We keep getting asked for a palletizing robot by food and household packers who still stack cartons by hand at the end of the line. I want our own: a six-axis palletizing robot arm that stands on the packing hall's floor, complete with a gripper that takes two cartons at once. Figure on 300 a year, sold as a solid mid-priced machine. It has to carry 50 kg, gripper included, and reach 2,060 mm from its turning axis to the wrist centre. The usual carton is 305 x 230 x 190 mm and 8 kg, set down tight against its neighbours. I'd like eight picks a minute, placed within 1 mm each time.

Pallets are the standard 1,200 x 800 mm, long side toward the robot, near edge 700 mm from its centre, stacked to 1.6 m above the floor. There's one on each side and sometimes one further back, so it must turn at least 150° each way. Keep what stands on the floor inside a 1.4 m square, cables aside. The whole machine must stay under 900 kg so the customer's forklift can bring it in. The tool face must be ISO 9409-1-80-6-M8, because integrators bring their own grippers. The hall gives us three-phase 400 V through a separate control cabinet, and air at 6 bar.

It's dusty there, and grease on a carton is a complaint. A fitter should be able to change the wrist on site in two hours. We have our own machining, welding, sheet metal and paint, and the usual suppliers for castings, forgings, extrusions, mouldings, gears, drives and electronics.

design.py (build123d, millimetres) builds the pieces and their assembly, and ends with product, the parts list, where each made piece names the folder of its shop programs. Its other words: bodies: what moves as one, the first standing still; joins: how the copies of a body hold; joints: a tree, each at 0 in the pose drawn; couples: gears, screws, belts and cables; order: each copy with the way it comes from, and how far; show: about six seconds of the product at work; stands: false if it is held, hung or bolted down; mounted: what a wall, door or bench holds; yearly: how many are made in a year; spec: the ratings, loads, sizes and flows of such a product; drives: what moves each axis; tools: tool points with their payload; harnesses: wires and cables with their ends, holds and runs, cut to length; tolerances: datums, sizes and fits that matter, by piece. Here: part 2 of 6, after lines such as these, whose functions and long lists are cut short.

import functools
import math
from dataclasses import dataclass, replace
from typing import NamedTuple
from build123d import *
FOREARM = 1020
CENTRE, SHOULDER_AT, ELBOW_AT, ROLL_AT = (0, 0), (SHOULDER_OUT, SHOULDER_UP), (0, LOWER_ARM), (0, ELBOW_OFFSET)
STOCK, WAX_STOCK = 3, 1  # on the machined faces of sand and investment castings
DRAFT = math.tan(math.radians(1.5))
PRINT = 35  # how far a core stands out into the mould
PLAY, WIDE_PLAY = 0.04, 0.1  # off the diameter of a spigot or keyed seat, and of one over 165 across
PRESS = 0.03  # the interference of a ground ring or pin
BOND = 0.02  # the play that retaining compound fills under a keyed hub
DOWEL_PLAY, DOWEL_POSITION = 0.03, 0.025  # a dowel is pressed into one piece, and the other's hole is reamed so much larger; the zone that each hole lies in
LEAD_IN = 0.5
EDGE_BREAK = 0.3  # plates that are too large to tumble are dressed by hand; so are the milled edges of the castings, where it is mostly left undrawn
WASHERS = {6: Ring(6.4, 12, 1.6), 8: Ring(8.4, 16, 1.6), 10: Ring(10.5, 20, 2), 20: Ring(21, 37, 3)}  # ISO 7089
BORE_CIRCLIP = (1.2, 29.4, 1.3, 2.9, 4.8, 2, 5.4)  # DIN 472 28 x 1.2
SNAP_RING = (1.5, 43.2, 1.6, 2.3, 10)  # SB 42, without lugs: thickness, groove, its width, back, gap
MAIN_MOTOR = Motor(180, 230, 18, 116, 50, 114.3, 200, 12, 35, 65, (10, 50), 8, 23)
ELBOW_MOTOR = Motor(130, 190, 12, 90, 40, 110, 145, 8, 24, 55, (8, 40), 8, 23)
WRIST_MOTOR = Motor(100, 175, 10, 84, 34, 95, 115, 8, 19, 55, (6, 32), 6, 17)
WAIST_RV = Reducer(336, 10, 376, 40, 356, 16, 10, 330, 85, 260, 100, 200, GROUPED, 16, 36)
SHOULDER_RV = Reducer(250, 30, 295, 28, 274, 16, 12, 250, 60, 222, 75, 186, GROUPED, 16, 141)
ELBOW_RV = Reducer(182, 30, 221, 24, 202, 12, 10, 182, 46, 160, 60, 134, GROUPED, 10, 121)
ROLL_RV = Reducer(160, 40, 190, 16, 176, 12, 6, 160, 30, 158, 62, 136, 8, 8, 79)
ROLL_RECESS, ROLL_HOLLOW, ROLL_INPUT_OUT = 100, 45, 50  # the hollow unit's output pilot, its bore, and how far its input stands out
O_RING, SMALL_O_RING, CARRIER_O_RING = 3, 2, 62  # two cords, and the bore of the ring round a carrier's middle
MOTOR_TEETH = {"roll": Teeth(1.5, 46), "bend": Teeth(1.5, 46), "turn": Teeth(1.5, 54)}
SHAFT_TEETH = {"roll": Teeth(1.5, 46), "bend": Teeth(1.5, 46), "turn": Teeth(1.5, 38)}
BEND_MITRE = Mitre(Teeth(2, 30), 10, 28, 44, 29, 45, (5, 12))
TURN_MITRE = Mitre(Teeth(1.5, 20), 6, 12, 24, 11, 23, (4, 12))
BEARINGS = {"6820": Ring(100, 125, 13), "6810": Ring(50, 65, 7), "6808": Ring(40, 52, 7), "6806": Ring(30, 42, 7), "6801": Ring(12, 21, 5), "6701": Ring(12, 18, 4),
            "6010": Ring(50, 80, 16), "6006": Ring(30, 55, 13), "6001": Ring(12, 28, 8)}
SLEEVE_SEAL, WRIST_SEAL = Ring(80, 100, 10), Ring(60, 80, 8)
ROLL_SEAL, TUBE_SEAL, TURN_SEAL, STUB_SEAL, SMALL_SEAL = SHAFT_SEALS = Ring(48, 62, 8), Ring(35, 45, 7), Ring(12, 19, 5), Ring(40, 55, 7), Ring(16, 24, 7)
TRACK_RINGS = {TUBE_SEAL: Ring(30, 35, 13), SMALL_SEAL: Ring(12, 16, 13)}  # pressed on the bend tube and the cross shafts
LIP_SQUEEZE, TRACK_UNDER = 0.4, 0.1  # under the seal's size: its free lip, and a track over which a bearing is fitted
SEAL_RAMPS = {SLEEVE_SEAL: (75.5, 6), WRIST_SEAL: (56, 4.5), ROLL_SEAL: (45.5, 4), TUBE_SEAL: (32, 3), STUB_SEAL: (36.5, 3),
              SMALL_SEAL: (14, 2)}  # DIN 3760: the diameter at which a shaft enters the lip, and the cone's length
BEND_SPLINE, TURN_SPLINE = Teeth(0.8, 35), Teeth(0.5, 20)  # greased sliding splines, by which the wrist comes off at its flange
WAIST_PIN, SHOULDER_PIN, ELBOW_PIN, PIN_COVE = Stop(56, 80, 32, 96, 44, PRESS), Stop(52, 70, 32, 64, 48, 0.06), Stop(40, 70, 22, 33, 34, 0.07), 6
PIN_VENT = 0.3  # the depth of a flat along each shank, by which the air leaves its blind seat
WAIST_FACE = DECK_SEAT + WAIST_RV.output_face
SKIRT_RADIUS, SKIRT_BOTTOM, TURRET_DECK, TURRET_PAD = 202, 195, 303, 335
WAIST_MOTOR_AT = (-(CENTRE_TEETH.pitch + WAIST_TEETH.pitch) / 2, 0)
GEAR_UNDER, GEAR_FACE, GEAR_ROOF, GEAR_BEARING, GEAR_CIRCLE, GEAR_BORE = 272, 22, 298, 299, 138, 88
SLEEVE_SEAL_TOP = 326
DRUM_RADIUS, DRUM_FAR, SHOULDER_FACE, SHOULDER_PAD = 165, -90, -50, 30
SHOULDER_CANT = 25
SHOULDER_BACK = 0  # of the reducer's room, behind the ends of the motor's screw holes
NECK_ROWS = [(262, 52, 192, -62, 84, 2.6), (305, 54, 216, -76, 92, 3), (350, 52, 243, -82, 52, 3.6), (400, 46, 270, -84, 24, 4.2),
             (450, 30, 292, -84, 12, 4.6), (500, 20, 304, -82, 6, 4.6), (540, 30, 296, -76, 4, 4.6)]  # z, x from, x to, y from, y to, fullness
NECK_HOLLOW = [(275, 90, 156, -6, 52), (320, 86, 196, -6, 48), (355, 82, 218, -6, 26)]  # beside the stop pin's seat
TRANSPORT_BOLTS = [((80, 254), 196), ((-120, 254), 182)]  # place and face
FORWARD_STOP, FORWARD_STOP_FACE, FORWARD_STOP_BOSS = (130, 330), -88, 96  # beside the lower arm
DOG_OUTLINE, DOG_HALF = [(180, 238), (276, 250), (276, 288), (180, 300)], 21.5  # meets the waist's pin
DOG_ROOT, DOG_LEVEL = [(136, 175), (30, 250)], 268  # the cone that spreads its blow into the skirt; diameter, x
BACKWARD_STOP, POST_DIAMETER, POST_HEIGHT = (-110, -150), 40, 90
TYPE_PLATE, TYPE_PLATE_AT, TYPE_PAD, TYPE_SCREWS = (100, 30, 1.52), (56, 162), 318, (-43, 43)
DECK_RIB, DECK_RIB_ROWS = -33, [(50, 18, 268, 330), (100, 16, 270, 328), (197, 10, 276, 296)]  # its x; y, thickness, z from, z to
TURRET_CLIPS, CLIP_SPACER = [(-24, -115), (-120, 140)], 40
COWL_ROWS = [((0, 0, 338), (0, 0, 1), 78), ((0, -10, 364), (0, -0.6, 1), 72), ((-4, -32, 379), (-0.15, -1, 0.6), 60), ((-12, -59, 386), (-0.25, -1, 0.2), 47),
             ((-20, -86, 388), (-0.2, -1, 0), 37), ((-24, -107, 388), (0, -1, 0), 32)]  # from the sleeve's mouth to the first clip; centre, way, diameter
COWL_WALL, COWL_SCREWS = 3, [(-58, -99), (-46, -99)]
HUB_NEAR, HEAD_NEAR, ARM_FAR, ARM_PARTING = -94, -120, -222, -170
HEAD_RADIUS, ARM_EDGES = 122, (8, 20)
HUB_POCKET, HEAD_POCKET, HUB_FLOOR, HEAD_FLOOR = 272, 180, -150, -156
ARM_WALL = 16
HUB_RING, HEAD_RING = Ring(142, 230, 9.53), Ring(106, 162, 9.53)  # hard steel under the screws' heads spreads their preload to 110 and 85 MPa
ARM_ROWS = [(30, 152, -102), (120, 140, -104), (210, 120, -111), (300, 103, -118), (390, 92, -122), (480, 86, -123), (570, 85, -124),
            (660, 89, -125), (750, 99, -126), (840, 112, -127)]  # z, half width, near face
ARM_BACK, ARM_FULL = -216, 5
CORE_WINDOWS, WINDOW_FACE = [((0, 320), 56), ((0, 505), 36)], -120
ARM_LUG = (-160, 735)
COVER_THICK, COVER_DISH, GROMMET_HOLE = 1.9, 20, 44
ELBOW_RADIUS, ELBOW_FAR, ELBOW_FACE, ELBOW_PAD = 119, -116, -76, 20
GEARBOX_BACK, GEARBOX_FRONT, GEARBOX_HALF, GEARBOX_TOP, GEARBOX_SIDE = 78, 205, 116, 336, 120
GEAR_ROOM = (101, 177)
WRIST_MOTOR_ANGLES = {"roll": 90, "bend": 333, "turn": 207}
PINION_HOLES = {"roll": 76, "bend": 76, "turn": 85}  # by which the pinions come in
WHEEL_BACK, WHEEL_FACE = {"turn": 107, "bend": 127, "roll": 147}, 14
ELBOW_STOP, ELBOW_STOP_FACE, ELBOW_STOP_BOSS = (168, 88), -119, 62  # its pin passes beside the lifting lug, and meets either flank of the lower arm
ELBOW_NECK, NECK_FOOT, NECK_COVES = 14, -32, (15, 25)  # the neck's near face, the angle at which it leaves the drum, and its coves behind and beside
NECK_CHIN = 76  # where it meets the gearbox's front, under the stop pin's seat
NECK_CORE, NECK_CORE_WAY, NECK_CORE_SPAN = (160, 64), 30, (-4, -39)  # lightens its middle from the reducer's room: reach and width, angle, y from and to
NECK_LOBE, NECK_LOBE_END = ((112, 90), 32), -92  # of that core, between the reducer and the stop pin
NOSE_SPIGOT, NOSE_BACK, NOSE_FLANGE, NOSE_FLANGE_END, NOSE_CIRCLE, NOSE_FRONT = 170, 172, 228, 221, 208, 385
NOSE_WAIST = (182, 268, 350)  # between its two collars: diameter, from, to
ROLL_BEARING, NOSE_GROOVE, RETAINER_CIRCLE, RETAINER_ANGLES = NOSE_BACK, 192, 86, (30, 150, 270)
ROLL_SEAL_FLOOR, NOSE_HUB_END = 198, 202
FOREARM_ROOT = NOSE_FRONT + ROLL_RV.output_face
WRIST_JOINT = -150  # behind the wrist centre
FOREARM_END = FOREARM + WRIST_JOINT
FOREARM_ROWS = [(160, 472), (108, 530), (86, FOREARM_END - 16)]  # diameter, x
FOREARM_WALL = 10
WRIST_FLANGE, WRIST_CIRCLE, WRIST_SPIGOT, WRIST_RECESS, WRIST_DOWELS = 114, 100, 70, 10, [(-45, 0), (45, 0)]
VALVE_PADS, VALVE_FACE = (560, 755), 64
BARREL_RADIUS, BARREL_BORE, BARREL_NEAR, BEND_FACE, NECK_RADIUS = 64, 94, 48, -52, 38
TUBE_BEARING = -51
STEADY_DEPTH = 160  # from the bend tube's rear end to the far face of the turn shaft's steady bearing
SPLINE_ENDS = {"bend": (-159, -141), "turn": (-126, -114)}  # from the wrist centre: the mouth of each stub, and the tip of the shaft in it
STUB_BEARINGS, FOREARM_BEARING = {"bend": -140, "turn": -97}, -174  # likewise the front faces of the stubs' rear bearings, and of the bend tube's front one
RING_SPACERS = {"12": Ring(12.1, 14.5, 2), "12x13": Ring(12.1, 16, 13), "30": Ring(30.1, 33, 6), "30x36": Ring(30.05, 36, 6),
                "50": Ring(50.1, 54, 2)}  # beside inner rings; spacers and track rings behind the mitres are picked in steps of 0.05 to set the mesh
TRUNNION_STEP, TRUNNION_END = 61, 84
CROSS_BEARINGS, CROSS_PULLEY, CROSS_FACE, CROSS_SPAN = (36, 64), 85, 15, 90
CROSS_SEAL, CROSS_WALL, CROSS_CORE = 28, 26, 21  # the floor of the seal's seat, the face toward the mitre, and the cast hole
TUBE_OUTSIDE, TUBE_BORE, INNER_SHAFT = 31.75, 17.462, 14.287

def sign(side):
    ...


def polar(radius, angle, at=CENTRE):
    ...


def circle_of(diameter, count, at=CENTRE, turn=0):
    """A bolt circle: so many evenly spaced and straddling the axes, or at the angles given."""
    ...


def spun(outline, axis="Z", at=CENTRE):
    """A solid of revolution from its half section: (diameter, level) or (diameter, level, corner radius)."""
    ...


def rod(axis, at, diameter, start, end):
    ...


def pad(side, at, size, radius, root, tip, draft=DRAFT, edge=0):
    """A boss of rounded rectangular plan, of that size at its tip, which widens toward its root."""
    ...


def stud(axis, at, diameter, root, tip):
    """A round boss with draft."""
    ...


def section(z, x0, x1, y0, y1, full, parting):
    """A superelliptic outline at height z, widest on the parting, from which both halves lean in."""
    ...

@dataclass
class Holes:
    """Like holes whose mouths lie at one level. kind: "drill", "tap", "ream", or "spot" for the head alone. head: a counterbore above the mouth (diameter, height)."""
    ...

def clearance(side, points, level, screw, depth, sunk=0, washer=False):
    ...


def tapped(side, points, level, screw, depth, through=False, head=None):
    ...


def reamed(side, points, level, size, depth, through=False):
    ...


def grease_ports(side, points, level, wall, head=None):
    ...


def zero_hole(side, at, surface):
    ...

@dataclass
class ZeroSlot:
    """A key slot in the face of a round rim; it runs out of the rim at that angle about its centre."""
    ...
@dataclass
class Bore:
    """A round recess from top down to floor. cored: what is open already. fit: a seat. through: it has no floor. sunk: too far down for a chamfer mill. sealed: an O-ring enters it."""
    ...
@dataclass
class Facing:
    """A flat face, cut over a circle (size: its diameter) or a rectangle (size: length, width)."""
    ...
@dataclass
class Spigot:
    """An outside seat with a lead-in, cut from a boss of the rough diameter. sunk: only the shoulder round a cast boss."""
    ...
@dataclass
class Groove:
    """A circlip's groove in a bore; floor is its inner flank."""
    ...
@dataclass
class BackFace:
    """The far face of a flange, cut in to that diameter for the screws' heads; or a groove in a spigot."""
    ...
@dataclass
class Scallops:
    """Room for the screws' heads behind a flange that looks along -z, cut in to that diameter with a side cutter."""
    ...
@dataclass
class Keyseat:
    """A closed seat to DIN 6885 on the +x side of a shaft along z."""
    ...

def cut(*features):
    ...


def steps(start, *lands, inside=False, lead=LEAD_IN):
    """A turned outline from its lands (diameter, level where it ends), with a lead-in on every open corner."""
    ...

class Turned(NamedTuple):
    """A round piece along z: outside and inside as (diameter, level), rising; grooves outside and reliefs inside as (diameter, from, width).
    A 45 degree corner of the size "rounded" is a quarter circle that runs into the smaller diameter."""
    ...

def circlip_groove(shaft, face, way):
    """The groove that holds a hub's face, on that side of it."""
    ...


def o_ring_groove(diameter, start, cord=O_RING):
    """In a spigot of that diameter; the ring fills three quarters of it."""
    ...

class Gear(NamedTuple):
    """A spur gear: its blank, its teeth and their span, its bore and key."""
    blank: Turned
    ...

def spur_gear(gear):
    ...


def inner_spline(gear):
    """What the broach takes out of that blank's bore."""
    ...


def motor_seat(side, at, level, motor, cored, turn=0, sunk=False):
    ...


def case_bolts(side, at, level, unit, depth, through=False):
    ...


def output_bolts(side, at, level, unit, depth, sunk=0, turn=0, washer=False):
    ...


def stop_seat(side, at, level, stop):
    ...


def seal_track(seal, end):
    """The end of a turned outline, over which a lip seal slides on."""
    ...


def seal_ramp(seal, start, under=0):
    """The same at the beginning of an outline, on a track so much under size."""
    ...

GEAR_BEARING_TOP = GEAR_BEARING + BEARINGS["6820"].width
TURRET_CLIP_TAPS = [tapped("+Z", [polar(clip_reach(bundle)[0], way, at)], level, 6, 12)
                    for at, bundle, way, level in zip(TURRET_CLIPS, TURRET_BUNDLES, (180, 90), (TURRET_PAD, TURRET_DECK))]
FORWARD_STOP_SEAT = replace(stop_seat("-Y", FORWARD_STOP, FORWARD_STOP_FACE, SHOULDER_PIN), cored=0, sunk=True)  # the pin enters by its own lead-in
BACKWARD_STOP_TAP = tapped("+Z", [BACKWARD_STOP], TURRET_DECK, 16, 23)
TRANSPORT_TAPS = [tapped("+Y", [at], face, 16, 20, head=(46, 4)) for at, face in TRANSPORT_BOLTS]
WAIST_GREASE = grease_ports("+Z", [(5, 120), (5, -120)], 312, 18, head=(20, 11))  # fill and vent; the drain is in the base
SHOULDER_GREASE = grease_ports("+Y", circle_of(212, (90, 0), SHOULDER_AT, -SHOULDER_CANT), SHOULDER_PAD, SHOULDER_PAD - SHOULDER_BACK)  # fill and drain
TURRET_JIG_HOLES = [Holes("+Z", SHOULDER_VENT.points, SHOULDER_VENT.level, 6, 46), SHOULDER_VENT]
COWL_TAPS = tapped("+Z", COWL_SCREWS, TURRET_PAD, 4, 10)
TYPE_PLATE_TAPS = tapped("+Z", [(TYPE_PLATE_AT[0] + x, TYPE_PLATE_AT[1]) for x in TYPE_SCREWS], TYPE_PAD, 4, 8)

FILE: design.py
TURRET_CUTS = [
    Bore("-Z", CENTRE, WAIST_RV.flange + 4, WAIST_FACE - STOCK - 1, WAIST_FACE, cored=320),
    Bore("-Z", CENTRE, WAIST_RV.spigot, WAIST_FACE, WAIST_FACE + WAIST_RV.spigot_length + 2, cored=320, fit=True, sealed=True),
    Bore("-Z", CENTRE, 150, GEAR_ROOF - STOCK, GEAR_ROOF, cored=76),
    Bore("-Z", CENTRE, BEARINGS["6820"].seat, GEAR_ROOF, GEAR_BEARING_TOP, cored=76, fit=True),
    Bore("-Z", CENTRE, 116, GEAR_BEARING_TOP, GEAR_BEARING_TOP + 2, cored=76),
    Bore("-Z", CENTRE, SLEEVE_SEAL.outside, GEAR_BEARING_TOP + 2, SLEEVE_SEAL_TOP, cored=76, fit=True),
    Bore("-Z", CENTRE, SLEEVE_SEAL.bore + 4, SLEEVE_SEAL_TOP, TURRET_PAD + 8, cored=76, through=True),
    case_bolts("-Z", CENTRE, WAIST_FACE, WAIST_RV, 22), ZeroSlot("-Z", CENTRE, SKIRT_RADIUS, 270, SKIRT_BOTTOM),
    Facing("+Z", (-130, -17), (204, 234), TURRET_PAD, stock=8, walled=True),
    *motor_seat("+Z", WAIST_MOTOR_AT, TURRET_PAD, MAIN_MOTOR, cored=70),
    Bore("+Z", polar(8, 90, TURRET_CLIPS[1]), 48, TURRET_DECK + 8, TURRET_DECK), Bore("+Z", BACKWARD_STOP, POST_DIAMETER + 2, TURRET_DECK + 8, TURRET_DECK),
    *TURRET_CLIP_TAPS, COWL_TAPS, BACKWARD_STOP_TAP, WAIST_GREASE, Facing("+Z", TYPE_PLATE_AT, (TYPE_PLATE[0] + 12, 52), TYPE_PAD), TYPE_PLATE_TAPS,
    Facing("-Y", SHOULDER_AT, 2 * DRUM_RADIUS + 10, DRUM_FAR, cored=290), ZeroSlot("-Y", SHOULDER_AT, DRUM_RADIUS, 90, DRUM_FAR),
    Bore("-Y", SHOULDER_AT, SHOULDER_RV.flange + 5, DRUM_FAR, SHOULDER_FACE - STOCK, cored=292),
    Bore("-Y", SHOULDER_AT, SHOULDER_RV.flange + 5, SHOULDER_FACE - STOCK, SHOULDER_FACE, cored=240),
    Bore("-Y", SHOULDER_AT, SHOULDER_RV.spigot, SHOULDER_FACE, SHOULDER_FACE + SHOULDER_RV.spigot_length + 2, cored=240, fit=True, sealed=True),
    case_bolts("-Y", SHOULDER_AT, SHOULDER_FACE, SHOULDER_RV, 25), Bore("-Y", FORWARD_STOP, SHOULDER_PIN.shank + 4, FORWARD_STOP_FACE - 48, FORWARD_STOP_FACE, cored=40), FORWARD_STOP_SEAT,
    Facing("+Y", SHOULDER_AT, 270, SHOULDER_PAD, cored=70),
    *motor_seat("+Y", SHOULDER_AT, SHOULDER_PAD, MAIN_MOTOR, cored=70, turn=-SHOULDER_CANT), SHOULDER_GREASE, *TRANSPORT_TAPS]


def both_ways(at, size, radius, far, near, edge=0):
    """A boss that runs out to both sides of the parting y = 0."""
    widen = lambda reach: [s - 2 * DRAFT * abs(reach) for s in size]
    return [pad(side, at, widen(reach), radius - DRAFT * abs(reach), 0, reach, edge=edge) for side, reach in (("-Y", far), ("+Y", near))]


@functools.cache
def turret_skin():
    skirt, drum, top = 2 * SKIRT_RADIUS, 2 * DRUM_RADIUS, TURRET_PAD + 6
    with BuildPart(mode=Mode.PRIVATE) as skin:
        add(spun([(0, SKIRT_BOTTOM), (skirt - 24, SKIRT_BOTTOM), (skirt, SKIRT_BOTTOM + 3), (skirt, 296, 24), (200, 320), (0, 328)]))
        add(Solid.make_loft([section(*row, parting=0) for row in NECK_ROWS]))
        add(spun([(0, DRUM_FAR - STOCK), (drum - 3, DRUM_FAR - STOCK), (drum + 2, 0), (drum + 1, 18, 14), (256, 24, 4), (250, SHOULDER_PAD + STOCK),
                  (0, SHOULDER_PAD + STOCK)], "Y", SHOULDER_AT))
        add(both_ways((WAIST_MOTOR_AT[0], top - 36), (192, 72), 12, -94, 94, edge=5))  # the waist motor's seat
        add(both_ways((4, top - 26), (104, 36), 9, -58, 58, edge=4))  # round the cable sleeve
        add(pad("-Y", (sum(x for x, _ in COWL_SCREWS) / 2, top - 26), (26, 44), 6, -80, TURRET_CLIPS[0][1] - 13, edge=3))  # for cowl and clip
        with BuildSketch(Plane.XZ) as dog:
            Polygon(*DOG_OUTLINE, align=None)
            fillet(dog.vertices(), 5)
        extrude(amount=DOG_HALF, both=True, taper=1.5)
        add(spun([(0, DOG_ROOT[0][1]), *DOG_ROOT, (0, DOG_ROOT[1][1])], "X", (0, DOG_LEVEL)))
        for (x, y), wide in ((BACKWARD_STOP, 50), (TURRET_CLIPS[1], 34)):
            add(pad("+Y" if y > 0 else "-Y", (x, TURRET_DECK - 15), (wide, 34), 6, math.copysign(30, y), y + math.copysign(26, y), edge=4))
        add(stud("Y", FORWARD_STOP, FORWARD_STOP_BOSS, -20, FORWARD_STOP_FACE - 1.5))
        add([stud("Y", at, 42, 100, face + STOCK) for at, face in TRANSPORT_BOLTS])
        add(pad("+Y", (TYPE_PLATE_AT[0], TYPE_PAD - 15), (TYPE_PLATE[0] + 8, 34), 4, 30, TYPE_PLATE_AT[1] + TYPE_PLATE[1] / 2 + 3, edge=2))
        for y, thick, low, high in DECK_RIB_ROWS:
            with BuildSketch(Plane.XZ.offset(-y)), Locations((DECK_RIB, (low + high) / 2)):
                RectangleRounded(thick, high - low, thick / 2 - 1)
        loft(ruled=True)
    return skin.part


@functools.cache
def turret_rooms():
    """The waist's gear room and the shoulder reducer's room."""
    skirt, seat = 2 * SKIRT_RADIUS - 22, WAIST_RV.spigot - 2 * STOCK - 4
    with BuildPart(mode=Mode.PRIVATE) as below:
        add(spun([(0, SKIRT_BOTTOM - PRINT - 12), (skirt, SKIRT_BOTTOM - PRINT), (skirt, WAIST_FACE - STOCK), (seat, WAIST_FACE - STOCK), (seat, 282, 10),
                  (222, GEAR_ROOF + 1, 10), (150, GEAR_ROOF + 1), (144, GEAR_ROOF - STOCK), (78, GEAR_ROOF - STOCK), (78, TURRET_PAD + PRINT), (0, TURRET_PAD + PRINT + 4)]))
        add(spun([(0, WAIST_FACE + 14), (72, WAIST_FACE + 14), (72, TURRET_PAD + PRINT), (0, TURRET_PAD + PRINT + 4)], "Z", WAIST_MOTOR_AT))
        add(Solid.make_loft([section(*row, 3, parting=10) for row in NECK_HOLLOW]))
    mouth, bore, step = SHOULDER_RV.flange - 1, SHOULDER_RV.spigot - 2 * STOCK - 2, SHOULDER_FACE - STOCK
    return [below.part, spun([(0, DRUM_FAR - PRINT), (mouth - 2, DRUM_FAR - PRINT), (mouth, DRUM_FAR), (mouth, step), (bore, step), (bore, SHOULDER_BACK, 6), (72, SHOULDER_BACK),
                              (69, SHOULDER_PAD + PRINT), (0, SHOULDER_PAD + PRINT)], "Y", SHOULDER_AT)]


def make_turret():
    with BuildPart() as turret:
        add(turret_skin())
        add(turret_rooms(), mode=Mode.SUBTRACT)
        cut(*TURRET_CUTS, *TURRET_JIG_HOLES)
    return turret.part


COWL_HOLES = clearance("+Z", COWL_SCREWS, TURRET_PAD + COWL_WALL, 4, COWL_WALL)


def make_cable_cowl():
    """It turns with the turret, closes the sleeve's mouth, and leads the harness to its clip while leaving it free to twist."""
    wide, spigot, motor = COWL_ROWS[0][2], SLEEVE_SEAL.bore + 3.4, MAIN_MOTOR.square + 1
    with BuildPart() as cowl:
        with BuildSketch(Plane.XY.offset(TURRET_PAD)):  # a brim, and a foot that reaches round the motor's corner
            Circle(46)
            Polygon((-64, -106), (-14, -106), (25, -30), (-64, -30), align=None)
        extrude(amount=COWL_WALL)
        add(rod("Z", CENTRE, spigot, TURRET_PAD - 6, TURRET_PAD))
        with BuildSketch(Plane.XY.offset(TURRET_PAD - 0.5)), Locations(WAIST_MOTOR_AT):
            RectangleRounded(motor, motor, 10)
        extrude(amount=2 * COWL_WALL, mode=Mode.SUBTRACT)
        with BuildSketch(Plane.XY.offset(TURRET_PAD)):  # a web from the foot up to the spout
            SlotCenterPoint((-13, -66), (-23, -101), COWL_WALL)
        extrude(amount=45)
        for less, mode in ((0, Mode.ADD), (COWL_WALL, Mode.SUBTRACT)):
            for centre, along, d in COWL_ROWS:
                with BuildSketch(Plane(centre, Vector(0, 1, 1).cross(Vector(along)), along)):
                    Circle(d / 2 - less)
            loft(mode=mode)
        bore, skirt = wide - 2 * COWL_WALL, spigot - 2 * COWL_WALL
        add(spun([(0, TURRET_PAD - 6), (skirt, TURRET_PAD - 6), (skirt, TURRET_PAD - 3.5), (bore, TURRET_PAD - 3.5), (bore, TURRET_PAD + COWL_WALL), (0, TURRET_PAD + COWL_WALL)]), mode=Mode.SUBTRACT)
        cut(COWL_HOLES)
    return cowl.part


TYPE_PLATE_HOLES = clearance("+Z", [(x, 0) for x in TYPE_SCREWS], TYPE_PLATE[2], 4, TYPE_PLATE[2])


def make_type_plate():
    with BuildPart() as plate:
        with BuildSketch():
            RectangleRounded(*TYPE_PLATE[:2], 3)
        extrude(amount=TYPE_PLATE[2])
        cut(TYPE_PLATE_HOLES)
    return plate.part


STOP_POST = Turned(steps(0, (POST_DIAMETER, POST_HEIGHT), lead=1))
TOMMY_HOLE = Holes("+X", [(0, POST_HEIGHT / 2 + 10)], POST_DIAMETER / 2, 12, POST_DIAMETER)  # for the bar that tightens it
POST_TAPS = [tapped("+Z", [CENTRE], POST_HEIGHT, 8, 16), tapped("-Z", [CENTRE], 0, 16, 23)]


def make_stop_post():
    with BuildPart() as post:
        add(STOP_POST.solid())
        cut(*POST_TAPS, TOMMY_HOLE)
    return post.part


def stop_pin_blank(stop):
    shank = steps(-stop.seat, (stop.shank + stop.press, 0), lead=1.5)
    return Turned([*shank, (stop.neck + 2 * PIN_COVE, 0), (stop.neck, PIN_COVE), *steps(0, (stop.neck, stop.free), lead=1.5)[2:]], rounded=PIN_COVE)


def puller_tap(stop):
    screw = 12 if stop.neck > 24 else 10
    return tapped("+Z", [CENTRE], stop.free, screw, 1.5 * screw)


def vent_flat(stop):
    """How far the shank's flat lies from the pin's axis."""
    return stop.shank / 2 - PIN_VENT


def stop_pin(stop):
    with BuildPart() as pin:
        add(stop_pin_blank(stop).solid())
        split(bisect_by=Plane.YZ.offset(vent_flat(stop)), keep=Keep.BOTTOM)
        cut(puller_tap(stop))
    return pin.part


def make_waist_stop_pin():
    return stop_pin(WAIST_PIN)


def make_shoulder_stop_pin():
    return stop_pin(SHOULDER_PIN)


def make_elbow_stop_pin():
    return stop_pin(ELBOW_PIN)


# ======== Lower arm
HUB_SEAT, HEAD_SEAT = SHOULDER_FACE - SHOULDER_RV.output_face, ELBOW_FACE - ELBOW_RV.output_face
ARM_ENDS = [(CENTRE, DRUM_RADIUS, HUB_NEAR, HUB_SEAT, HUB_FLOOR, HUB_POCKET, SHOULDER_RV), (ELBOW_AT, HEAD_RADIUS, HEAD_NEAR, HEAD_SEAT, HEAD_FLOOR, HEAD_POCKET, ELBOW_RV)]
HUB_BOLTS = output_bolts("-Y", CENTRE, HUB_FLOOR, SHOULDER_RV, HUB_SEAT - HUB_FLOOR)
HEAD_BOLTS = output_bolts("-Y", ELBOW_AT, HEAD_FLOOR, ELBOW_RV, HEAD_SEAT - HEAD_FLOOR, turn=180)
COVER_TAPS = [tapped("-Y", circle_of(pocket + 26, 6, at), ARM_FAR, 6, 12) for at, *_, pocket, _ in ARM_ENDS]
ARM_END_CUTS = [[Facing("+Y", at, 2 * radius + 12, near, cored=unit.neck),
                 Bore("+Y", at, unit.neck + 8, near, seat + 6 + STOCK, cored=unit.neck - 2), Bore("+Y", at, unit.neck + 8, seat + 6 + STOCK, seat + 6, cored=unit.output - 10),
                 Bore("+Y", at, unit.output, seat + 6, seat, fit=True),
                 Facing("-Y", at, 2 * radius + 12, ARM_FAR, cored=pocket - 4), Bore("-Y", at, ring.outside + 1, floor - STOCK, floor), bolts, taps]
                for (at, radius, near, seat, floor, pocket, unit), ring, bolts, taps in zip(ARM_ENDS, (HUB_RING, HEAD_RING), (HUB_BOLTS, HEAD_BOLTS), COVER_TAPS)]
ARM_ZERO_SLOTS = [ZeroSlot("+Y", CENTRE, DRUM_RADIUS, 90, HUB_NEAR), ZeroSlot("+Y", ELBOW_AT, HEAD_RADIUS, 180, HEAD_NEAR)]
ARM_WINDOW_CUTS = [feature for at, d in CORE_WINDOWS for feature in (Bore("+Y", at, d + 16, WINDOW_FACE + 6, WINDOW_FACE, cored=d - 8),
                                                                     Bore("+Y", at, d, WINDOW_FACE, WINDOW_FACE - 20, cored=d - 8, through=True))]
ARM_LUG_HOLE = Bore("+Y", ARM_LUG, 26, ARM_PARTING + 14, ARM_PARTING - 14, through=True)


def arm_beam(wall=0):
    return Solid.make_loft([section(z, wall - half, half - wall, ARM_BACK + wall, near - wall, ARM_FULL, ARM_PARTING) for z, half, near in ARM_ROWS])


@functools.cache
def lower_arm_skin():
    with BuildPart(mode=Mode.PRIVATE) as skin:
        add(arm_beam())
        for (at, radius, near, seat, _, _, unit), edge in zip(ARM_ENDS, ARM_EDGES):
            d, top = 2 * radius, near + STOCK
            add(spun([(0, top), (d - 3, top), (d + 1, ARM_PARTING), (d - 2, ARM_FAR - STOCK, edge), (0, ARM_FAR - STOCK)], "Y", at))
            add(spun([(0, top), (unit.neck + 2, top), (unit.neck, seat + 6 + STOCK), (unit.output - 6, seat + 6 + STOCK), (unit.output - 8, seat + STOCK),
                      (0, seat + STOCK)], "Y", at), mode=Mode.SUBTRACT)
        add([stud("Y", at, d + 12, WINDOW_FACE - 12, WINDOW_FACE + STOCK) for at, d in CORE_WINDOWS])
        for reach in (-14, 14):  # the lifting lug
            for level, less in ((0, 0), (reach, 1)):
                with BuildSketch(Plane.XZ.offset(-ARM_PARTING - level)) as lug:
                    x, z = ARM_LUG
                    Polygon((x + 80, z - 66 + less), (x + 80, z + 76 - less), (x - 50 + 2 * less, z - 4), align=None)
                    fillet(lug.vertices().sort_by(Axis.X)[0], 24 - less)
            loft(ruled=True)
    return skin.part


@functools.cache
def lower_arm_room():
    """One core from hub to hub, through which the harness runs."""
    with BuildPart(mode=Mode.PRIVATE) as room:
        add(arm_beam(ARM_WALL))
        for at, radius, _, _, floor, pocket, unit in ARM_ENDS:
            add(spun([(0, 0), (unit.neck + 44, 0), (unit.neck + 44, floor - 4, 10), (0, floor - 4)], "Y", at), mode=Mode.SUBTRACT)
            add(spun([(0, floor - 2), (pocket + 4, floor - 2, 10), (pocket - 2, ARM_FAR - PRINT), (0, ARM_FAR - PRINT)], "Y", at))
        add([stud("Y", at, d - 9, WINDOW_FACE - 30, WINDOW_FACE + PRINT) for at, d in CORE_WINDOWS])
    return room.part


def make_lower_arm():
    with BuildPart() as arm:
        add(lower_arm_skin())
        add(lower_arm_room(), mode=Mode.SUBTRACT)
        cut(*ARM_END_CUTS[0], *ARM_END_CUTS[1], *ARM_WINDOW_CUTS, ARM_LUG_HOLE, *ARM_ZERO_SLOTS)
        for at, radius, near, *_ in ARM_ENDS:  # the milled rims are dressed by hand
            add(spun([(2 * radius - 6, near + 1), (2 * radius, near + 1), (2 * radius, near - 2)], "Y", at), mode=Mode.SUBTRACT)
    return arm.part

def bolt_ring(size, unit):
    with BuildPart() as ring:
        with BuildSketch():
            Circle(size.outside / 2)
            Circle(size.bore / 2, mode=Mode.SUBTRACT)
        extrude(amount=size.width)
        cut(output_bolts("+Z", CENTRE, size.width, unit, size.width))
    return ring.part


def make_shoulder_bolt_ring():
    return bolt_ring(HUB_RING, SHOULDER_RV)


def make_elbow_bolt_ring():
    return bolt_ring(HEAD_RING, ELBOW_RV)


def cover_mandrel(pocket):
    """The inside of a dished cover: (radius, z) from its crown out to its rim."""
    return [(0, 0), (pocket / 2 - 40, 0), (pocket / 2, COVER_DISH), (pocket / 2 + 21, COVER_DISH)]


def cover_holes(pocket):
    return clearance("-Z", circle_of(pocket + 26, 6), COVER_DISH - COVER_THICK, 6, COVER_THICK)


def dished_cover(pocket):
    _, (crown, _), (foot, _), (rim, _) = cover_mandrel(pocket)
    slip, under = COVER_THICK * math.tan(math.atan2(COVER_DISH, foot - crown) / 2), COVER_DISH - COVER_THICK
    with BuildPart() as cover:
        add(spun([(GROMMET_HOLE, 0), (2 * crown, 0, 6), (2 * foot, COVER_DISH, 6 + COVER_THICK), (2 * rim, COVER_DISH), (2 * rim, under),
                  (2 * (foot + slip), under, 6), (2 * (crown + slip), -COVER_THICK, 6 + COVER_THICK), (GROMMET_HOLE, -COVER_THICK)]))
        chamfer(cover.edges().filter_by(GeomType.CIRCLE).group_by(SortBy.RADIUS)[-1], EDGE_BREAK)
        cut(cover_holes(pocket))
    return cover.part


def make_shoulder_cover():
    return dished_cover(HUB_POCKET)


def make_elbow_cover():
    return dished_cover(HEAD_POCKET)


# ======== Elbow housing
WRIST_MOTOR_AT = {axis: polar((MOTOR_TEETH[axis].pitch + SHAFT_TEETH[axis].pitch) / 2, angle, ROLL_AT) for axis, angle in WRIST_MOTOR_ANGLES.items()}
GEARBOX_MIDDLE = (GEARBOX_BACK + GEARBOX_FRONT) / 2
SHELF_TAPS = tapped("+Z", [(94, y) for y in (-24, 24)], GEARBOX_TOP, 6, 14)
BRACKET_TAPS = tapped("+Y", [(190, z) for z in (164, 240)], GEARBOX_SIDE, 6, 12, head=(26, 4))
ELBOW_STOP_SEAT = stop_seat("-Y", ELBOW_STOP, ELBOW_STOP_FACE, ELBOW_PIN)
ELBOW_GREASE = grease_ports("+Y", circle_of(154, (0, 270)), ELBOW_PAD, 26)  # fill and drain
GEARBOX_GREASE = [grease_ports("-X", [(-68, 250)], GEARBOX_BACK, GEAR_ROOM[0] - GEARBOX_BACK), grease_ports("-Y", [(GEAR_ROOM[1] - 10, 160)], -GEARBOX_HALF, 17)]
ELBOW_CUTS = [
    Facing("-Y", CENTRE, 2 * ELBOW_RADIUS + 6, ELBOW_FAR, cored=216), ZeroSlot("-Y", CENTRE, ELBOW_RADIUS, 180, ELBOW_FAR),
    Bore("-Y", CENTRE, ELBOW_RV.flange + 5, ELBOW_FAR, ELBOW_FACE - STOCK, cored=218),
    Bore("-Y", CENTRE, ELBOW_RV.flange + 5, ELBOW_FACE - STOCK, ELBOW_FACE, cored=172),
    Bore("-Y", CENTRE, ELBOW_RV.spigot, ELBOW_FACE, ELBOW_FACE + ELBOW_RV.spigot_length + 2, cored=172, fit=True, sealed=True),
    case_bolts("-Y", CENTRE, ELBOW_FACE, ELBOW_RV, 24), Bore("-Y", ELBOW_STOP, ELBOW_STOP_BOSS + 4, ELBOW_STOP_FACE - STOCK - 1, ELBOW_STOP_FACE), ELBOW_STOP_SEAT,
    Bore("+Y", CENTRE, 196, ELBOW_PAD + STOCK + 1, ELBOW_PAD, cored=56), *motor_seat("+Y", CENTRE, ELBOW_PAD, ELBOW_MOTOR, cored=56), ELBOW_GREASE, BRACKET_TAPS,
    Facing("+X", (0, 205), (250, 290), GEARBOX_FRONT, stock=6),
    Bore("+X", ROLL_AT, NOSE_SPIGOT, GEARBOX_FRONT, NOSE_BACK - 2, cored=160, fit=True, sealed=True), tapped("+X", circle_of(NOSE_CIRCLE, 12, ROLL_AT), GEARBOX_FRONT, 8, 20),
    Facing("-X", (0, 237), (250, 217), GEARBOX_BACK, stock=6),
    *[feature for axis, at in WRIST_MOTOR_AT.items() for feature in (Bore("-X", at, PINION_HOLES[axis], GEARBOX_BACK, GEAR_ROOM[0] + 2, through=True),
                                                                    *motor_seat("-X", at, GEARBOX_BACK, WRIST_MOTOR, cored=PINION_HOLES[axis], sunk=True))],
    Facing("+Z", (GEARBOX_MIDDLE, 0), (150, 150), GEARBOX_TOP, stock=6), SHELF_TAPS, *GEARBOX_GREASE]


@functools.cache
def elbow_housing_skin():
    """Drum and gearbox are one by a coved neck as wide as the drum."""
    d, half, (behind, beside) = 2 * ELBOW_RADIUS, GEARBOX_HALF, NECK_COVES
    back, front = (lambda y, end=end, way=way: end + way * (6 - abs(y) / 30) for end, way in ((GEARBOX_BACK, -1), (GEARBOX_FRONT, 1)))  # as cast, with their draft
    drum = lambda y: ELBOW_RADIUS + 1.3 - abs(y) / 50
    with BuildPart(mode=Mode.PRIVATE) as skin:
        with BuildSketch(Plane.YZ) as end:  # the gearbox, shaped round three motors, and the neck under it
            side = [(half, 252), (66, GEARBOX_TOP + 3)]
            Polygon((ELBOW_NECK, -d / 2), (ELBOW_NECK, 94), (half, 102), *side, (0, GEARBOX_TOP + 5), *[(-y, z) for y, z in reversed(side)], (-half, -d / 2), align=None)
            for z, radius in zip((94, 102, 252, GEARBOX_TOP + 3), (beside, 24, 90, 26)):
                fillet(end.vertices().filter_by_position(Axis.Y, z - 0.1, z + 0.1), radius)
        extrude(amount=front(0) + 10)
        for y in (-half - 4, 0, half + 4):
            with BuildSketch(Plane.XZ.offset(-y)):
                Polygon((back(y), -50), polar(drum(2 * y), NECK_FOOT), (front(y), NECK_CHIN), (front(y), 400), (back(y), 400), align=None)
        loft(ruled=True, mode=Mode.INTERSECT)
        add(spun([(0, ELBOW_FAR - STOCK), (d - 1.5, ELBOW_FAR - STOCK), (d + 3, 0), (d + 2, 15, 12), (192, 17), (188, ELBOW_PAD + STOCK), (0, ELBOW_PAD + STOCK)], "Y"))
        for y in (-half, 0, ELBOW_NECK):  # the cove between the drum and the gearbox's back
            x = back(y) + 0.2 - behind
            z = math.sqrt((drum(y) + behind) ** 2 - x ** 2)
            with BuildSketch(Plane.XZ.offset(-y)):
                Polygon((x / 2, z / 2), (x + 2 * behind, z / 2), (x + 2 * behind, z), (x, z), align=None)
                with Locations((x, z)):
                    Circle(behind, mode=Mode.SUBTRACT)
        loft(ruled=True)
        add(stud("Y", ELBOW_STOP, ELBOW_STOP_BOSS, 10 - half, ELBOW_STOP_FACE - STOCK))
        add([stud("Y", at, 22, half - 12, GEARBOX_SIDE + STOCK) for at in BRACKET_TAPS.points])
    return skin.part


@functools.cache
def elbow_housing_rooms():
    """The wrist drive's gear room, the elbow reducer's room and the stop pin's seat."""
    mouth = NOSE_SPIGOT - 2 * STOCK - 2
    with BuildPart(mode=Mode.PRIVATE) as gears:
        with BuildSketch(Plane.YZ.offset(GEAR_ROOM[0])) as plan:
            with Locations(ROLL_AT):
                Circle(92)
            for axis, at in WRIST_MOTOR_AT.items():
                with Locations(at):
                    Circle(MOTOR_TEETH[axis].tip / 2 + 4)
        extrude(amount=GEAR_ROOM[1] - GEAR_ROOM[0])
        add(spun([(0, GEAR_ROOM[0] + 10), (mouth, GEAR_ROOM[0] + 10), (mouth, GEARBOX_FRONT + 2 * PRINT), (0, GEARBOX_FRONT + 2 * PRINT + 8)], "X", ROLL_AT))
    mouth, bore, step = ELBOW_RV.flange - 1, ELBOW_RV.spigot - 2 * STOCK - 2, ELBOW_FACE - STOCK
    (reach, width), (back, front) = NECK_CORE, NECK_CORE_SPAN
    with BuildPart(mode=Mode.PRIVATE) as reducer:
        add(spun([(0, ELBOW_FAR - PRINT), (mouth - 2, ELBOW_FAR - PRINT), (mouth, ELBOW_FAR), (mouth, step), (bore, step), (bore, back, 4), (60, back),
                  (57, ELBOW_PAD + PRINT), (0, ELBOW_PAD + PRINT)], "Y"))
        add(Rot(0, -NECK_CORE_WAY, 0) * pad("-Y", (reach / 2, 0), NECK_CORE, width / 2 - 6, back, front, edge=10))
        at, lobe = NECK_LOBE
        add(spun([(0, front + 20), (lobe + 3, front + 20, 8), (lobe, NECK_LOBE_END, 8), (0, NECK_LOBE_END)], "Y", at))
    return [gears.part, reducer.part, stud("Y", ELBOW_STOP, ELBOW_STOP_SEAT.cored, ELBOW_STOP_SEAT.floor - 2, ELBOW_STOP_FACE - PRINT)]


def make_elbow_housing():
    with BuildPart() as housing:
        add(elbow_housing_skin())
        add(elbow_housing_rooms(), mode=Mode.SUBTRACT)
        cut(*ELBOW_CUTS)
    return housing.part


# ======== Roll housing, forearm and the three nested shafts: z runs along the forearm from the elbow
ROLL_SEAT_END = ROLL_BEARING + BEARINGS["6810"].width
NOSE_BOLTS = clearance("+Z", circle_of(NOSE_CIRCLE, 12), NOSE_FLANGE_END, 8, NOSE_FLANGE_END - GEARBOX_FRONT, sunk=8, washer=True)
NOSE_JIG_HOLES = [zero_hole("+Y", (0, NOSE_FRONT - 15), ROLL_RV.flange / 2)]
RETAINER_TAPS = tapped("-Z", circle_of(RETAINER_CIRCLE, RETAINER_ANGLES), NOSE_BACK, 6, 10.5)  # their washers lap the roll shaft's bearing
NOSE_CUTS = [
    Facing("-Z", CENTRE, NOSE_SPIGOT + 16, NOSE_BACK, cored=50),
    Spigot("-Z", CENTRE, NOSE_SPIGOT - WIDE_PLAY, NOSE_BACK, GEARBOX_FRONT, NOSE_FLANGE + 16),
    Bore("-Z", CENTRE, BEARINGS["6810"].seat, NOSE_BACK, ROLL_SEAT_END, cored=52, fit=True), Bore("-Z", CENTRE, ROLL_SEAL.outside, ROLL_SEAT_END, ROLL_SEAL_FLOOR, cored=52, fit=True),
    Bore("-Z", CENTRE, ROLL_SEAL.outside - 5, ROLL_SEAL_FLOOR, NOSE_HUB_END + 1, cored=52, through=True),
    BackFace("-Z", CENTRE, *o_ring_groove(NOSE_SPIGOT, NOSE_GROOVE), NOSE_SPIGOT + 1),
    Facing("+Z", CENTRE, ROLL_RV.flange + 10, NOSE_FRONT, cored=150, stock=5),
    Bore("+Z", CENTRE, ROLL_RV.spigot, NOSE_FRONT, NOSE_FRONT - ROLL_RV.spigot_length - 1, cored=150, fit=True),
    case_bolts("+Z", CENTRE, NOSE_FRONT, ROLL_RV, 16), *NOSE_BOLTS.from_behind(), RETAINER_TAPS]


def roll_housing_skin():
    spigot, body, (waist, start, stop) = NOSE_SPIGOT + 2 * STOCK, ROLL_RV.flange, NOSE_WAIST
    return spun([(0, NOSE_BACK - STOCK), (spigot, NOSE_BACK - STOCK), (spigot, GEARBOX_FRONT - 6, 3), (NOSE_FLANGE, GEARBOX_FRONT - 2), (NOSE_FLANGE, NOSE_FLANGE_END + 1.5, 3),
                 (body, NOSE_FLANGE_END + 5, 4), (body, start - 2, 2), (waist, start, 3), (waist, stop, 3), (body, stop + 2, 2), (body, NOSE_FRONT + 2), (0, NOSE_FRONT + 16)])


def roll_housing_room():
    mouth, wide = ROLL_RV.spigot - 2 * STOCK, NOSE_WAIST[0] - 22
    return spun([(0, NOSE_BACK - PRINT - 25), (NOSE_SPIGOT + 2 * STOCK, NOSE_BACK - PRINT), (NOSE_SPIGOT + 2 * STOCK, NOSE_BACK - STOCK), (54, NOSE_BACK - STOCK),
                 (54, NOSE_HUB_END), (80, NOSE_HUB_END, 3), (82, NOSE_BACK + 15, 5), (146, NOSE_BACK + 15, 6), (146, NOSE_FLANGE_END - 10, 10), (wide, NOSE_FLANGE_END + 10, 10),
                 (wide, NOSE_FRONT - 65, 10), (mouth, NOSE_FRONT - 48, 10), (mouth, NOSE_FRONT + PRINT), (0, NOSE_FRONT + PRINT + 8)])


def make_roll_housing():
    with BuildPart() as housing:
        add(roll_housing_skin())
        add(roll_housing_room(), mode=Mode.SUBTRACT)
        cut(*NOSE_CUTS, *NOSE_JIG_HOLES)
    return housing.part


FOREARM_BOLTS = output_bolts("+Z", CENTRE, FOREARM_ROOT + 18, ROLL_RV, 18)
FOREARM_END_BOLTS = clearance("-Z", circle_of(WRIST_CIRCLE, 8), FOREARM_END - 14, 6, 14)
VALVE_TAPS = tapped("+Y", [(0, x) for x in VALVE_PADS], VALVE_FACE, 8, 15, head=(34, 5))
FOREARM_JIG_HOLES = [zero_hole("+Y", (0, FOREARM_ROOT + 9), FOREARM_ROWS[0][0] / 2)]
FLOATING_SEAT = BEARINGS["6806"].outside + 0.03  # it has no shoulder: the warm forearm grows 0.3 more than the tube, and is drawn off over the bearing
FOREARM_HUB = (FOREARM + FOREARM_BEARING - BEARINGS["6806"].width - 3, FOREARM + FOREARM_BEARING + 3)
FOREARM_DOWELS = reamed("+Z", WRIST_DOWELS, FOREARM_END, 8 + DOWEL_PLAY, 9)
FOREARM_CUTS = [
    Facing("-Z", CENTRE, 170, FOREARM_ROOT - 4, cored=70, stock=5), Spigot("-Z", CENTRE, ROLL_RECESS - PLAY, FOREARM_ROOT - 4, FOREARM_ROOT, 166),
    Facing("+Z", CENTRE, WRIST_FLANGE + 10, FOREARM_END, cored=60, stock=4), Bore("+Z", CENTRE, WRIST_SPIGOT, FOREARM_END, FOREARM_END - WRIST_RECESS, cored=62, fit=True),
    Bore("+Z", CENTRE, FLOATING_SEAT, FOREARM_HUB[1] + 1, FOREARM_HUB[0] - 3, cored=34, fit=True, through=True, sunk=True),
    BackFace("+Z", CENTRE, WRIST_CIRCLE - WASHERS[6].outside - 0.5, FOREARM_END_BOLTS.level, 10, WRIST_FLANGE + 2), FOREARM_END_BOLTS.from_behind()[0], FOREARM_DOWELS,
    Scallops(ROLL_RV.output_angles, ROLL_RV.output_circle - WASHERS[8].outside - 1, FOREARM_BOLTS.level, 54), FOREARM_BOLTS.from_behind()[0], VALVE_TAPS]


def forearm_skin():
    (root, bell), (thick, waist), (thin, neck) = FOREARM_ROWS
    with BuildPart(mode=Mode.PRIVATE) as skin:
        add(spun([(0, FOREARM_ROOT - 11), (root, FOREARM_ROOT - 5), (root, bell, 20), (thick, waist, 60), (thin, neck - 3, 6), (WRIST_FLANGE, neck),
                  (WRIST_FLANGE, FOREARM_END + 2), (0, FOREARM_END + 6)]))
        add([spun([(0, 36), (36, 36), (30, VALVE_FACE + 2), (0, VALVE_FACE + 4)], "Y", at) for at in VALVE_TAPS.points])
    return skin.part


def forearm_room():
    _, (thick, waist), _ = FOREARM_ROWS
    root, end = ROLL_RECESS - 20, WRIST_SPIGOT - 2 * STOCK
    return spun([(0, FOREARM_ROOT - PRINT - 14), (root, FOREARM_ROOT - PRINT - 10), (root, FOREARM_ROOT + 8, 5), (104, FOREARM_ROOT + 22, 10), (104, waist - 34, 20),
                 (thick - 2 * FOREARM_WALL, waist, 40), (end + 2, FOREARM_HUB[0] - 6, 5), (36, FOREARM_HUB[0] + 1), (36, FOREARM_HUB[1]), (end, FOREARM_HUB[1], 4),
                 (end, FOREARM_END + PRINT + 10), (0, FOREARM_END + PRINT + 14)])


def make_forearm():
    with BuildPart() as forearm:
        add(forearm_skin())
        add(forearm_room(), mode=Mode.SUBTRACT)
        cut(*FOREARM_CUTS, *FOREARM_JIG_HOLES)
    return forearm.part


ROLL_BACK, ROLL_COUPLING = WHEEL_BACK["roll"], NOSE_FRONT - ROLL_INPUT_OUT
TUBE_TRACK = WHEEL_BACK["bend"] + WHEEL_FACE
TUBE_SEAT = TUBE_TRACK + TRACK_RINGS[TUBE_SEAL].width + RING_SPACERS["30"].width  # of the bearing that locates the bend tube in the roll shaft
ROLL_SHAFT_BORE, TUBE_SEAT_END = 34.925, TUBE_SEAT + BEARINGS["6806"].width
ROLL_CIRCLIP = ROLL_SEAT_END + RING_SPACERS["50"].width
ROLL_TRACK = (ROLL_CIRCLIP + 7, NOSE_HUB_END + 2)
ROLL_SHAFT = Gear(Turned(
    [*steps(ROLL_BACK, (SHAFT_TEETH["roll"].tip, ROLL_BACK + WHEEL_FACE), (54, ROLL_BEARING), (BEARINGS["6810"].journal, ROLL_TRACK[0]), (ROLL_SEAL.bore, ROLL_TRACK[1]))[:-2],
     *seal_track(ROLL_SEAL, ROLL_TRACK[1]), (SEAL_RAMPS[ROLL_SEAL][0], ROLL_COUPLING - 3), *steps(ROLL_COUPLING - 2, (ROLL_HOLLOW - PLAY, ROLL_COUPLING + 40))[1:]],
    steps(ROLL_BACK, (TUBE_SEAL.outside, ROLL_BACK + TUBE_SEAL.width), (BEARINGS["6806"].seat, TUBE_SEAT_END), (39, TUBE_SEAT_END + 2), (ROLL_SHAFT_BORE, ROLL_COUPLING + 40), inside=True),
    [circlip_groove(BEARINGS["6810"].bore, ROLL_CIRCLIP, 1)], [(SNAP_RING[1], TUBE_SEAT - SNAP_RING[2], SNAP_RING[2])]), SHAFT_TEETH["roll"], (ROLL_BACK, ROLL_BACK + WHEEL_FACE))
ROLL_KEYSEAT = Keyseat(ROLL_HOLLOW, WRIST_MOTOR.key, ROLL_COUPLING + 20)


def make_roll_shaft():
    with BuildPart() as shaft:
        add(spur_gear(ROLL_SHAFT))
        cut(ROLL_KEYSEAT)
    return shaft.part


def mitre_keyseat(mitre, apex, way):
    return Keyseat(mitre.bore, mitre.key, apex + way * (mitre.front + mitre.back) / 2)


def hob_neck(teeth, start, end):
    """The groove behind a spline in which its hob runs out."""
    return teeth.pitch - 3 * teeth.module, start, end - start


(BEND_MOUTH, TUBE_FRONT), (TURN_MOUTH, TURN_FRONT) = ([FOREARM + x for x in SPLINE_ENDS[axis]] for axis in ("bend", "turn"))
TUBE_BACK, TUBE_SHOULDER = WHEEL_BACK["bend"] - 4, FOREARM + FOREARM_BEARING - BEARINGS["6806"].width
TUBE_NECK, TUBE_TEETH = FOREARM + FOREARM_BEARING + 1, (BEND_MOUTH - 2, TUBE_FRONT)
INNER_BEARINGS = (TUBE_BACK + BEARINGS["6801"].width, TUBE_FRONT - BEARINGS["6801"].width)  # their inner faces
# Free between those two the turn shaft would whirl at 3,100 rpm. A steady bearing raises that to 6,300; it runs at 4,670 at most.
STEADY_BEARING = TUBE_BACK + STEADY_DEPTH  # its inner face
STEADY_SEAT = reamed("-Z", [CENTRE], TUBE_BACK, BEARINGS["6701"].seat, STEADY_DEPTH + 3, through=True)
BEND_TUBE = Gear(Turned(
    [*steps(TUBE_BACK, (BEND_MITRE.bore - PLAY, TUBE_TRACK), (BEARINGS["6806"].journal, TUBE_SEAT_END), (TUBE_OUTSIDE, TUBE_SHOULDER),
            (BEARINGS["6806"].journal, TUBE_NECK), lead=0.3)[:-1], *steps(TUBE_NECK - LEAD_IN, (BEND_SPLINE.tip, TUBE_FRONT))[1:]],
    steps(TUBE_BACK, (BEARINGS["6801"].seat, INNER_BEARINGS[0]), (TURN_SEAL.outside, INNER_BEARINGS[0] + TURN_SEAL.width + 1), (TUBE_BORE, INNER_BEARINGS[1]),
          (BEARINGS["6801"].seat, TUBE_FRONT), inside=True, lead=0.3),
    [circlip_groove(BEND_MITRE.bore, WHEEL_BACK["bend"], -1), hob_neck(BEND_SPLINE, TUBE_NECK, TUBE_TEETH[0])]), BEND_SPLINE, TUBE_TEETH)
TUBE_KEYSEAT = Keyseat(BEND_MITRE.bore, BEND_MITRE.key, WHEEL_BACK["bend"] + WHEEL_FACE / 2)
SHAFT_TIP = 2.5  # past the face of a small gear
HUB_JOURNAL = TURN_MITRE.bore - BOND
TURN_TEETH = (TURN_MOUTH - 2, TURN_FRONT)
TURN_SHAFT = Gear(Turned(
    steps(WHEEL_BACK["turn"] - SHAFT_TIP, (BEARINGS["6801"].journal, STEADY_BEARING), (INNER_SHAFT, INNER_BEARINGS[1]),
          (BEARINGS["6801"].journal, TUBE_FRONT + SHAFT_TIP), (TURN_SPLINE.tip, TURN_FRONT), lead=0.3),
    grooves=[circlip_groove(TURN_MITRE.bore, WHEEL_BACK["turn"], -1), circlip_groove(TURN_MITRE.bore, TUBE_FRONT, 1), hob_neck(TURN_SPLINE, TUBE_FRONT + SHAFT_TIP, TURN_TEETH[0])]),
    TURN_SPLINE, TURN_TEETH)
TURN_LANDS = [(HUB_JOURNAL, WHEEL_BACK["turn"] - SHAFT_TIP, WHEEL_FACE + SHAFT_TIP),
              (TURN_SEAL.bore - TRACK_UNDER, INNER_BEARINGS[0], STEADY_BEARING - 5 - INNER_BEARINGS[0])]  # ground under the bearings' size: diameter, from, length
TURN_KEYSEAT = Keyseat(TURN_MITRE.bore, TURN_MITRE.key, WHEEL_BACK["turn"] + WHEEL_FACE / 2)

# The two stubs stay in the wrist with their mitres, bearings and seals when it is drawn off the splines.
STUB_FRONT, STUB_COLLAR, STUB_SEAT_END = FOREARM - BEND_MITRE.front + 4, FOREARM + STUB_BEARINGS["bend"], FOREARM + STUB_BEARINGS["turn"]
STUB_JOURNAL, BELL_END = STUB_COLLAR - BEARINGS["6808"].width, STUB_SEAT_END - BEARINGS["6801"].width
BEND_STUB = Gear(Turned(
    [*seal_ramp(STUB_SEAL, BEND_MOUTH, TRACK_UNDER), (STUB_SEAL.bore - TRACK_UNDER, STUB_JOURNAL - 1),
     *steps(STUB_JOURNAL - 0.3, (BEARINGS["6808"].journal, STUB_COLLAR), (43, STUB_COLLAR + 12), (36, FOREARM + TUBE_BEARING - BEARINGS["6006"].width),
            (BEARINGS["6006"].journal, FOREARM - BEND_MITRE.back), (BEND_MITRE.bore - PLAY, STUB_FRONT), lead=0.3)[1:]],
    steps(BEND_MOUTH, (BEND_SPLINE.inner_tip, TURN_MOUTH), (SMALL_SEAL.outside, TURN_MOUTH + SMALL_SEAL.width), (BEARINGS["6801"].seat, STUB_SEAT_END),
          (TUBE_BORE, STUB_FRONT - BEARINGS["6801"].width), (BEARINGS["6801"].seat, STUB_FRONT), inside=True, lead=0.3),
    [circlip_groove(BEND_MITRE.bore, FOREARM - BEND_MITRE.front, 1)], [(BEND_SPLINE.tip + 1, TUBE_FRONT + 1, 4)]), BEND_SPLINE, (BEND_MOUTH, TUBE_FRONT + 2))
TURN_STUB = Gear(Turned(
    [*seal_ramp(SMALL_SEAL, TURN_MOUTH), *steps(TURN_MOUTH, (SMALL_SEAL.bore, BELL_END), (BEARINGS["6801"].journal, FOREARM - TURN_MITRE.front + SHAFT_TIP), lead=0.3)[2:]],
    grooves=[circlip_groove(TURN_MITRE.bore, FOREARM - TURN_MITRE.front, 1)]), TURN_SPLINE, (TURN_MOUTH, TURN_FRONT + 1.5))
TURN_STUB_HOLE = Holes("-Z", [CENTRE], TURN_MOUTH, TURN_SPLINE.inner_tip, TURN_FRONT - TURN_MOUTH + 7, through=False)  # with room for the broach's chips
STUB_LANDS = [(11.8, STUB_SEAT_END + 1, STUB_FRONT - STUB_SEAT_END - 7), (HUB_JOURNAL, FOREARM - TURN_MITRE.back, TURN_MITRE.back - TURN_MITRE.front + SHAFT_TIP)]
BEND_STUB_KEYSEAT, TURN_STUB_KEYSEAT = (mitre_keyseat(mitre, FOREARM, -1) for mitre in (BEND_MITRE, TURN_MITRE))
CROSS_SHAFT = Turned(
    steps(TURN_MITRE.front - SHAFT_TIP, (BEARINGS["6001"].journal, CROSS_BEARINGS[0] + BEARINGS["6001"].width), (INNER_SHAFT, CROSS_BEARINGS[1]),
          (BEARINGS["6001"].journal, CROSS_PULLEY + CROSS_FACE + SHAFT_TIP), lead=0.3),
    grooves=[circlip_groove(TURN_MITRE.bore, TURN_MITRE.front, -1), circlip_groove(TURN_MITRE.bore, CROSS_PULLEY + CROSS_FACE, 1)])
CROSS_LANDS = [(HUB_JOURNAL, TURN_MITRE.front - SHAFT_TIP, TURN_MITRE.back - TURN_MITRE.front + SHAFT_TIP), (HUB_JOURNAL, CROSS_PULLEY, CROSS_FACE + SHAFT_TIP)]
CROSS_KEYSEATS = [Keyseat(TURN_MITRE.bore, TURN_MITRE.key, CROSS_PULLEY + CROSS_FACE / 2), mitre_keyseat(TURN_MITRE, 0, 1)]


def with_lands(turned, lands):
    return turned._replace(grooves=[*turned.grooves, *lands])


def make_bend_tube():
    with BuildPart() as tube:
        add(spur_gear(BEND_TUBE))
        cut(TUBE_KEYSEAT, STEADY_SEAT)
    return tube.part


def make_turn_shaft():
    with BuildPart() as shaft:
        add(spur_gear(TURN_SHAFT._replace(blank=with_lands(TURN_SHAFT.blank, TURN_LANDS))))
        cut(TURN_KEYSEAT)
    return shaft.part


def make_bend_stub():
    with BuildPart() as stub:
        add(BEND_STUB.blank.solid())
        add(inner_spline(BEND_STUB), mode=Mode.SUBTRACT)
        cut(BEND_STUB_KEYSEAT)
    return stub.part


def make_turn_stub():
    with BuildPart() as stub:
        add(with_lands(TURN_STUB.blank, STUB_LANDS).solid())
        cut(TURN_STUB_HOLE, TURN_STUB_KEYSEAT)
        add(inner_spline(TURN_STUB), mode=Mode.SUBTRACT)
    return stub.part


def make_cross_shaft():
    with BuildPart() as shaft:
        add(with_lands(CROSS_SHAFT, CROSS_LANDS).solid())
        cut(*CROSS_KEYSEATS)
    return shaft.part


# The sleeve closes the wrist's neck, carries the bend stub's rear bearing and seal, and leads the mitres' thrust from the front bearing's outer ring to the forearm.
KEEPER_BORE, KEEPER_PILOT, KEEPER_BACK, KEEPER_GROOVE = 47.625, 60, FOREARM_END - WRIST_RECESS, STUB_COLLAR + 4
KEEPER_STEP, STUB_SEAL_FLOOR = KEEPER_GROOVE + 8, STUB_JOURNAL - 2
KEEPER_FRONT = FOREARM + TUBE_BEARING - BEARINGS["6006"].width - 0.15
BEARING_SLEEVE = Turned(steps(KEEPER_BACK, (WRIST_SPIGOT - 0.5, KEEPER_BACK + 4), (KEEPER_PILOT - PLAY, KEEPER_STEP), (BEARINGS["6006"].outside - 0.3, KEEPER_FRONT)),
                        steps(KEEPER_BACK, (STUB_SEAL.outside, STUB_SEAL_FLOOR), (BEARINGS["6808"].seat, STUB_COLLAR + 1), (KEEPER_BORE, KEEPER_FRONT), inside=True),
                        [o_ring_groove(KEEPER_PILOT, KEEPER_GROOVE, SMALL_O_RING)])


def make_bearing_sleeve():
    with BuildPart() as sleeve:
        add(BEARING_SLEEVE.solid())
    return sleeve.part


# ======== Wrist: the origin is where the three axes meet
CROSS_CIRCLIP, TRUNNION_CIRCLIP = CROSS_BEARINGS[1] + BEARINGS["6001"].width, TRUNNION_STEP + BEARINGS["6010"].width


def cross_shaft_seat(at, top):
    return [Bore("+Y", at, BEARINGS["6001"].seat, top, CROSS_BEARINGS[0], cored=CROSS_CORE, fit=True), Groove("+Y", at, BORE_CIRCLIP[1], CROSS_CIRCLIP, BORE_CIRCLIP[2]),
            Bore("+Y", at, SMALL_SEAL.outside, CROSS_BEARINGS[0], CROSS_SEAL, cored=CROSS_CORE, fit=True, sunk=True)]


SEAL_RING_SEAT = BARREL_NEAR + 2
SEAL_RING = Turned([(WRIST_SEAL.bore - 2 * LEAD_IN, 0), (WRIST_SEAL.bore, LEAD_IN), *seal_track(WRIST_SEAL, TRUNNION_STEP - SEAL_RING_SEAT)],
                   steps(0, (BEARINGS["6010"].journal - PRESS, TRUNNION_STEP - SEAL_RING_SEAT), inside=True))  # the dust seal's hard track
BEND_GREASE = [grease_ports(side, [CENTRE], sign(side) * BARREL_RADIUS, 18) for side in ("+Z", "-Z")]  # fill and drain
WRIST_HOUSING_JIG_HOLES = [*BEND_GREASE, zero_hole("+Z", (0, BARREL_NEAR - 9), BARREL_RADIUS)]
NECK_DOWELS = reamed("-X", WRIST_DOWELS, WRIST_JOINT, 8, 8)  # they carry the roll's torque
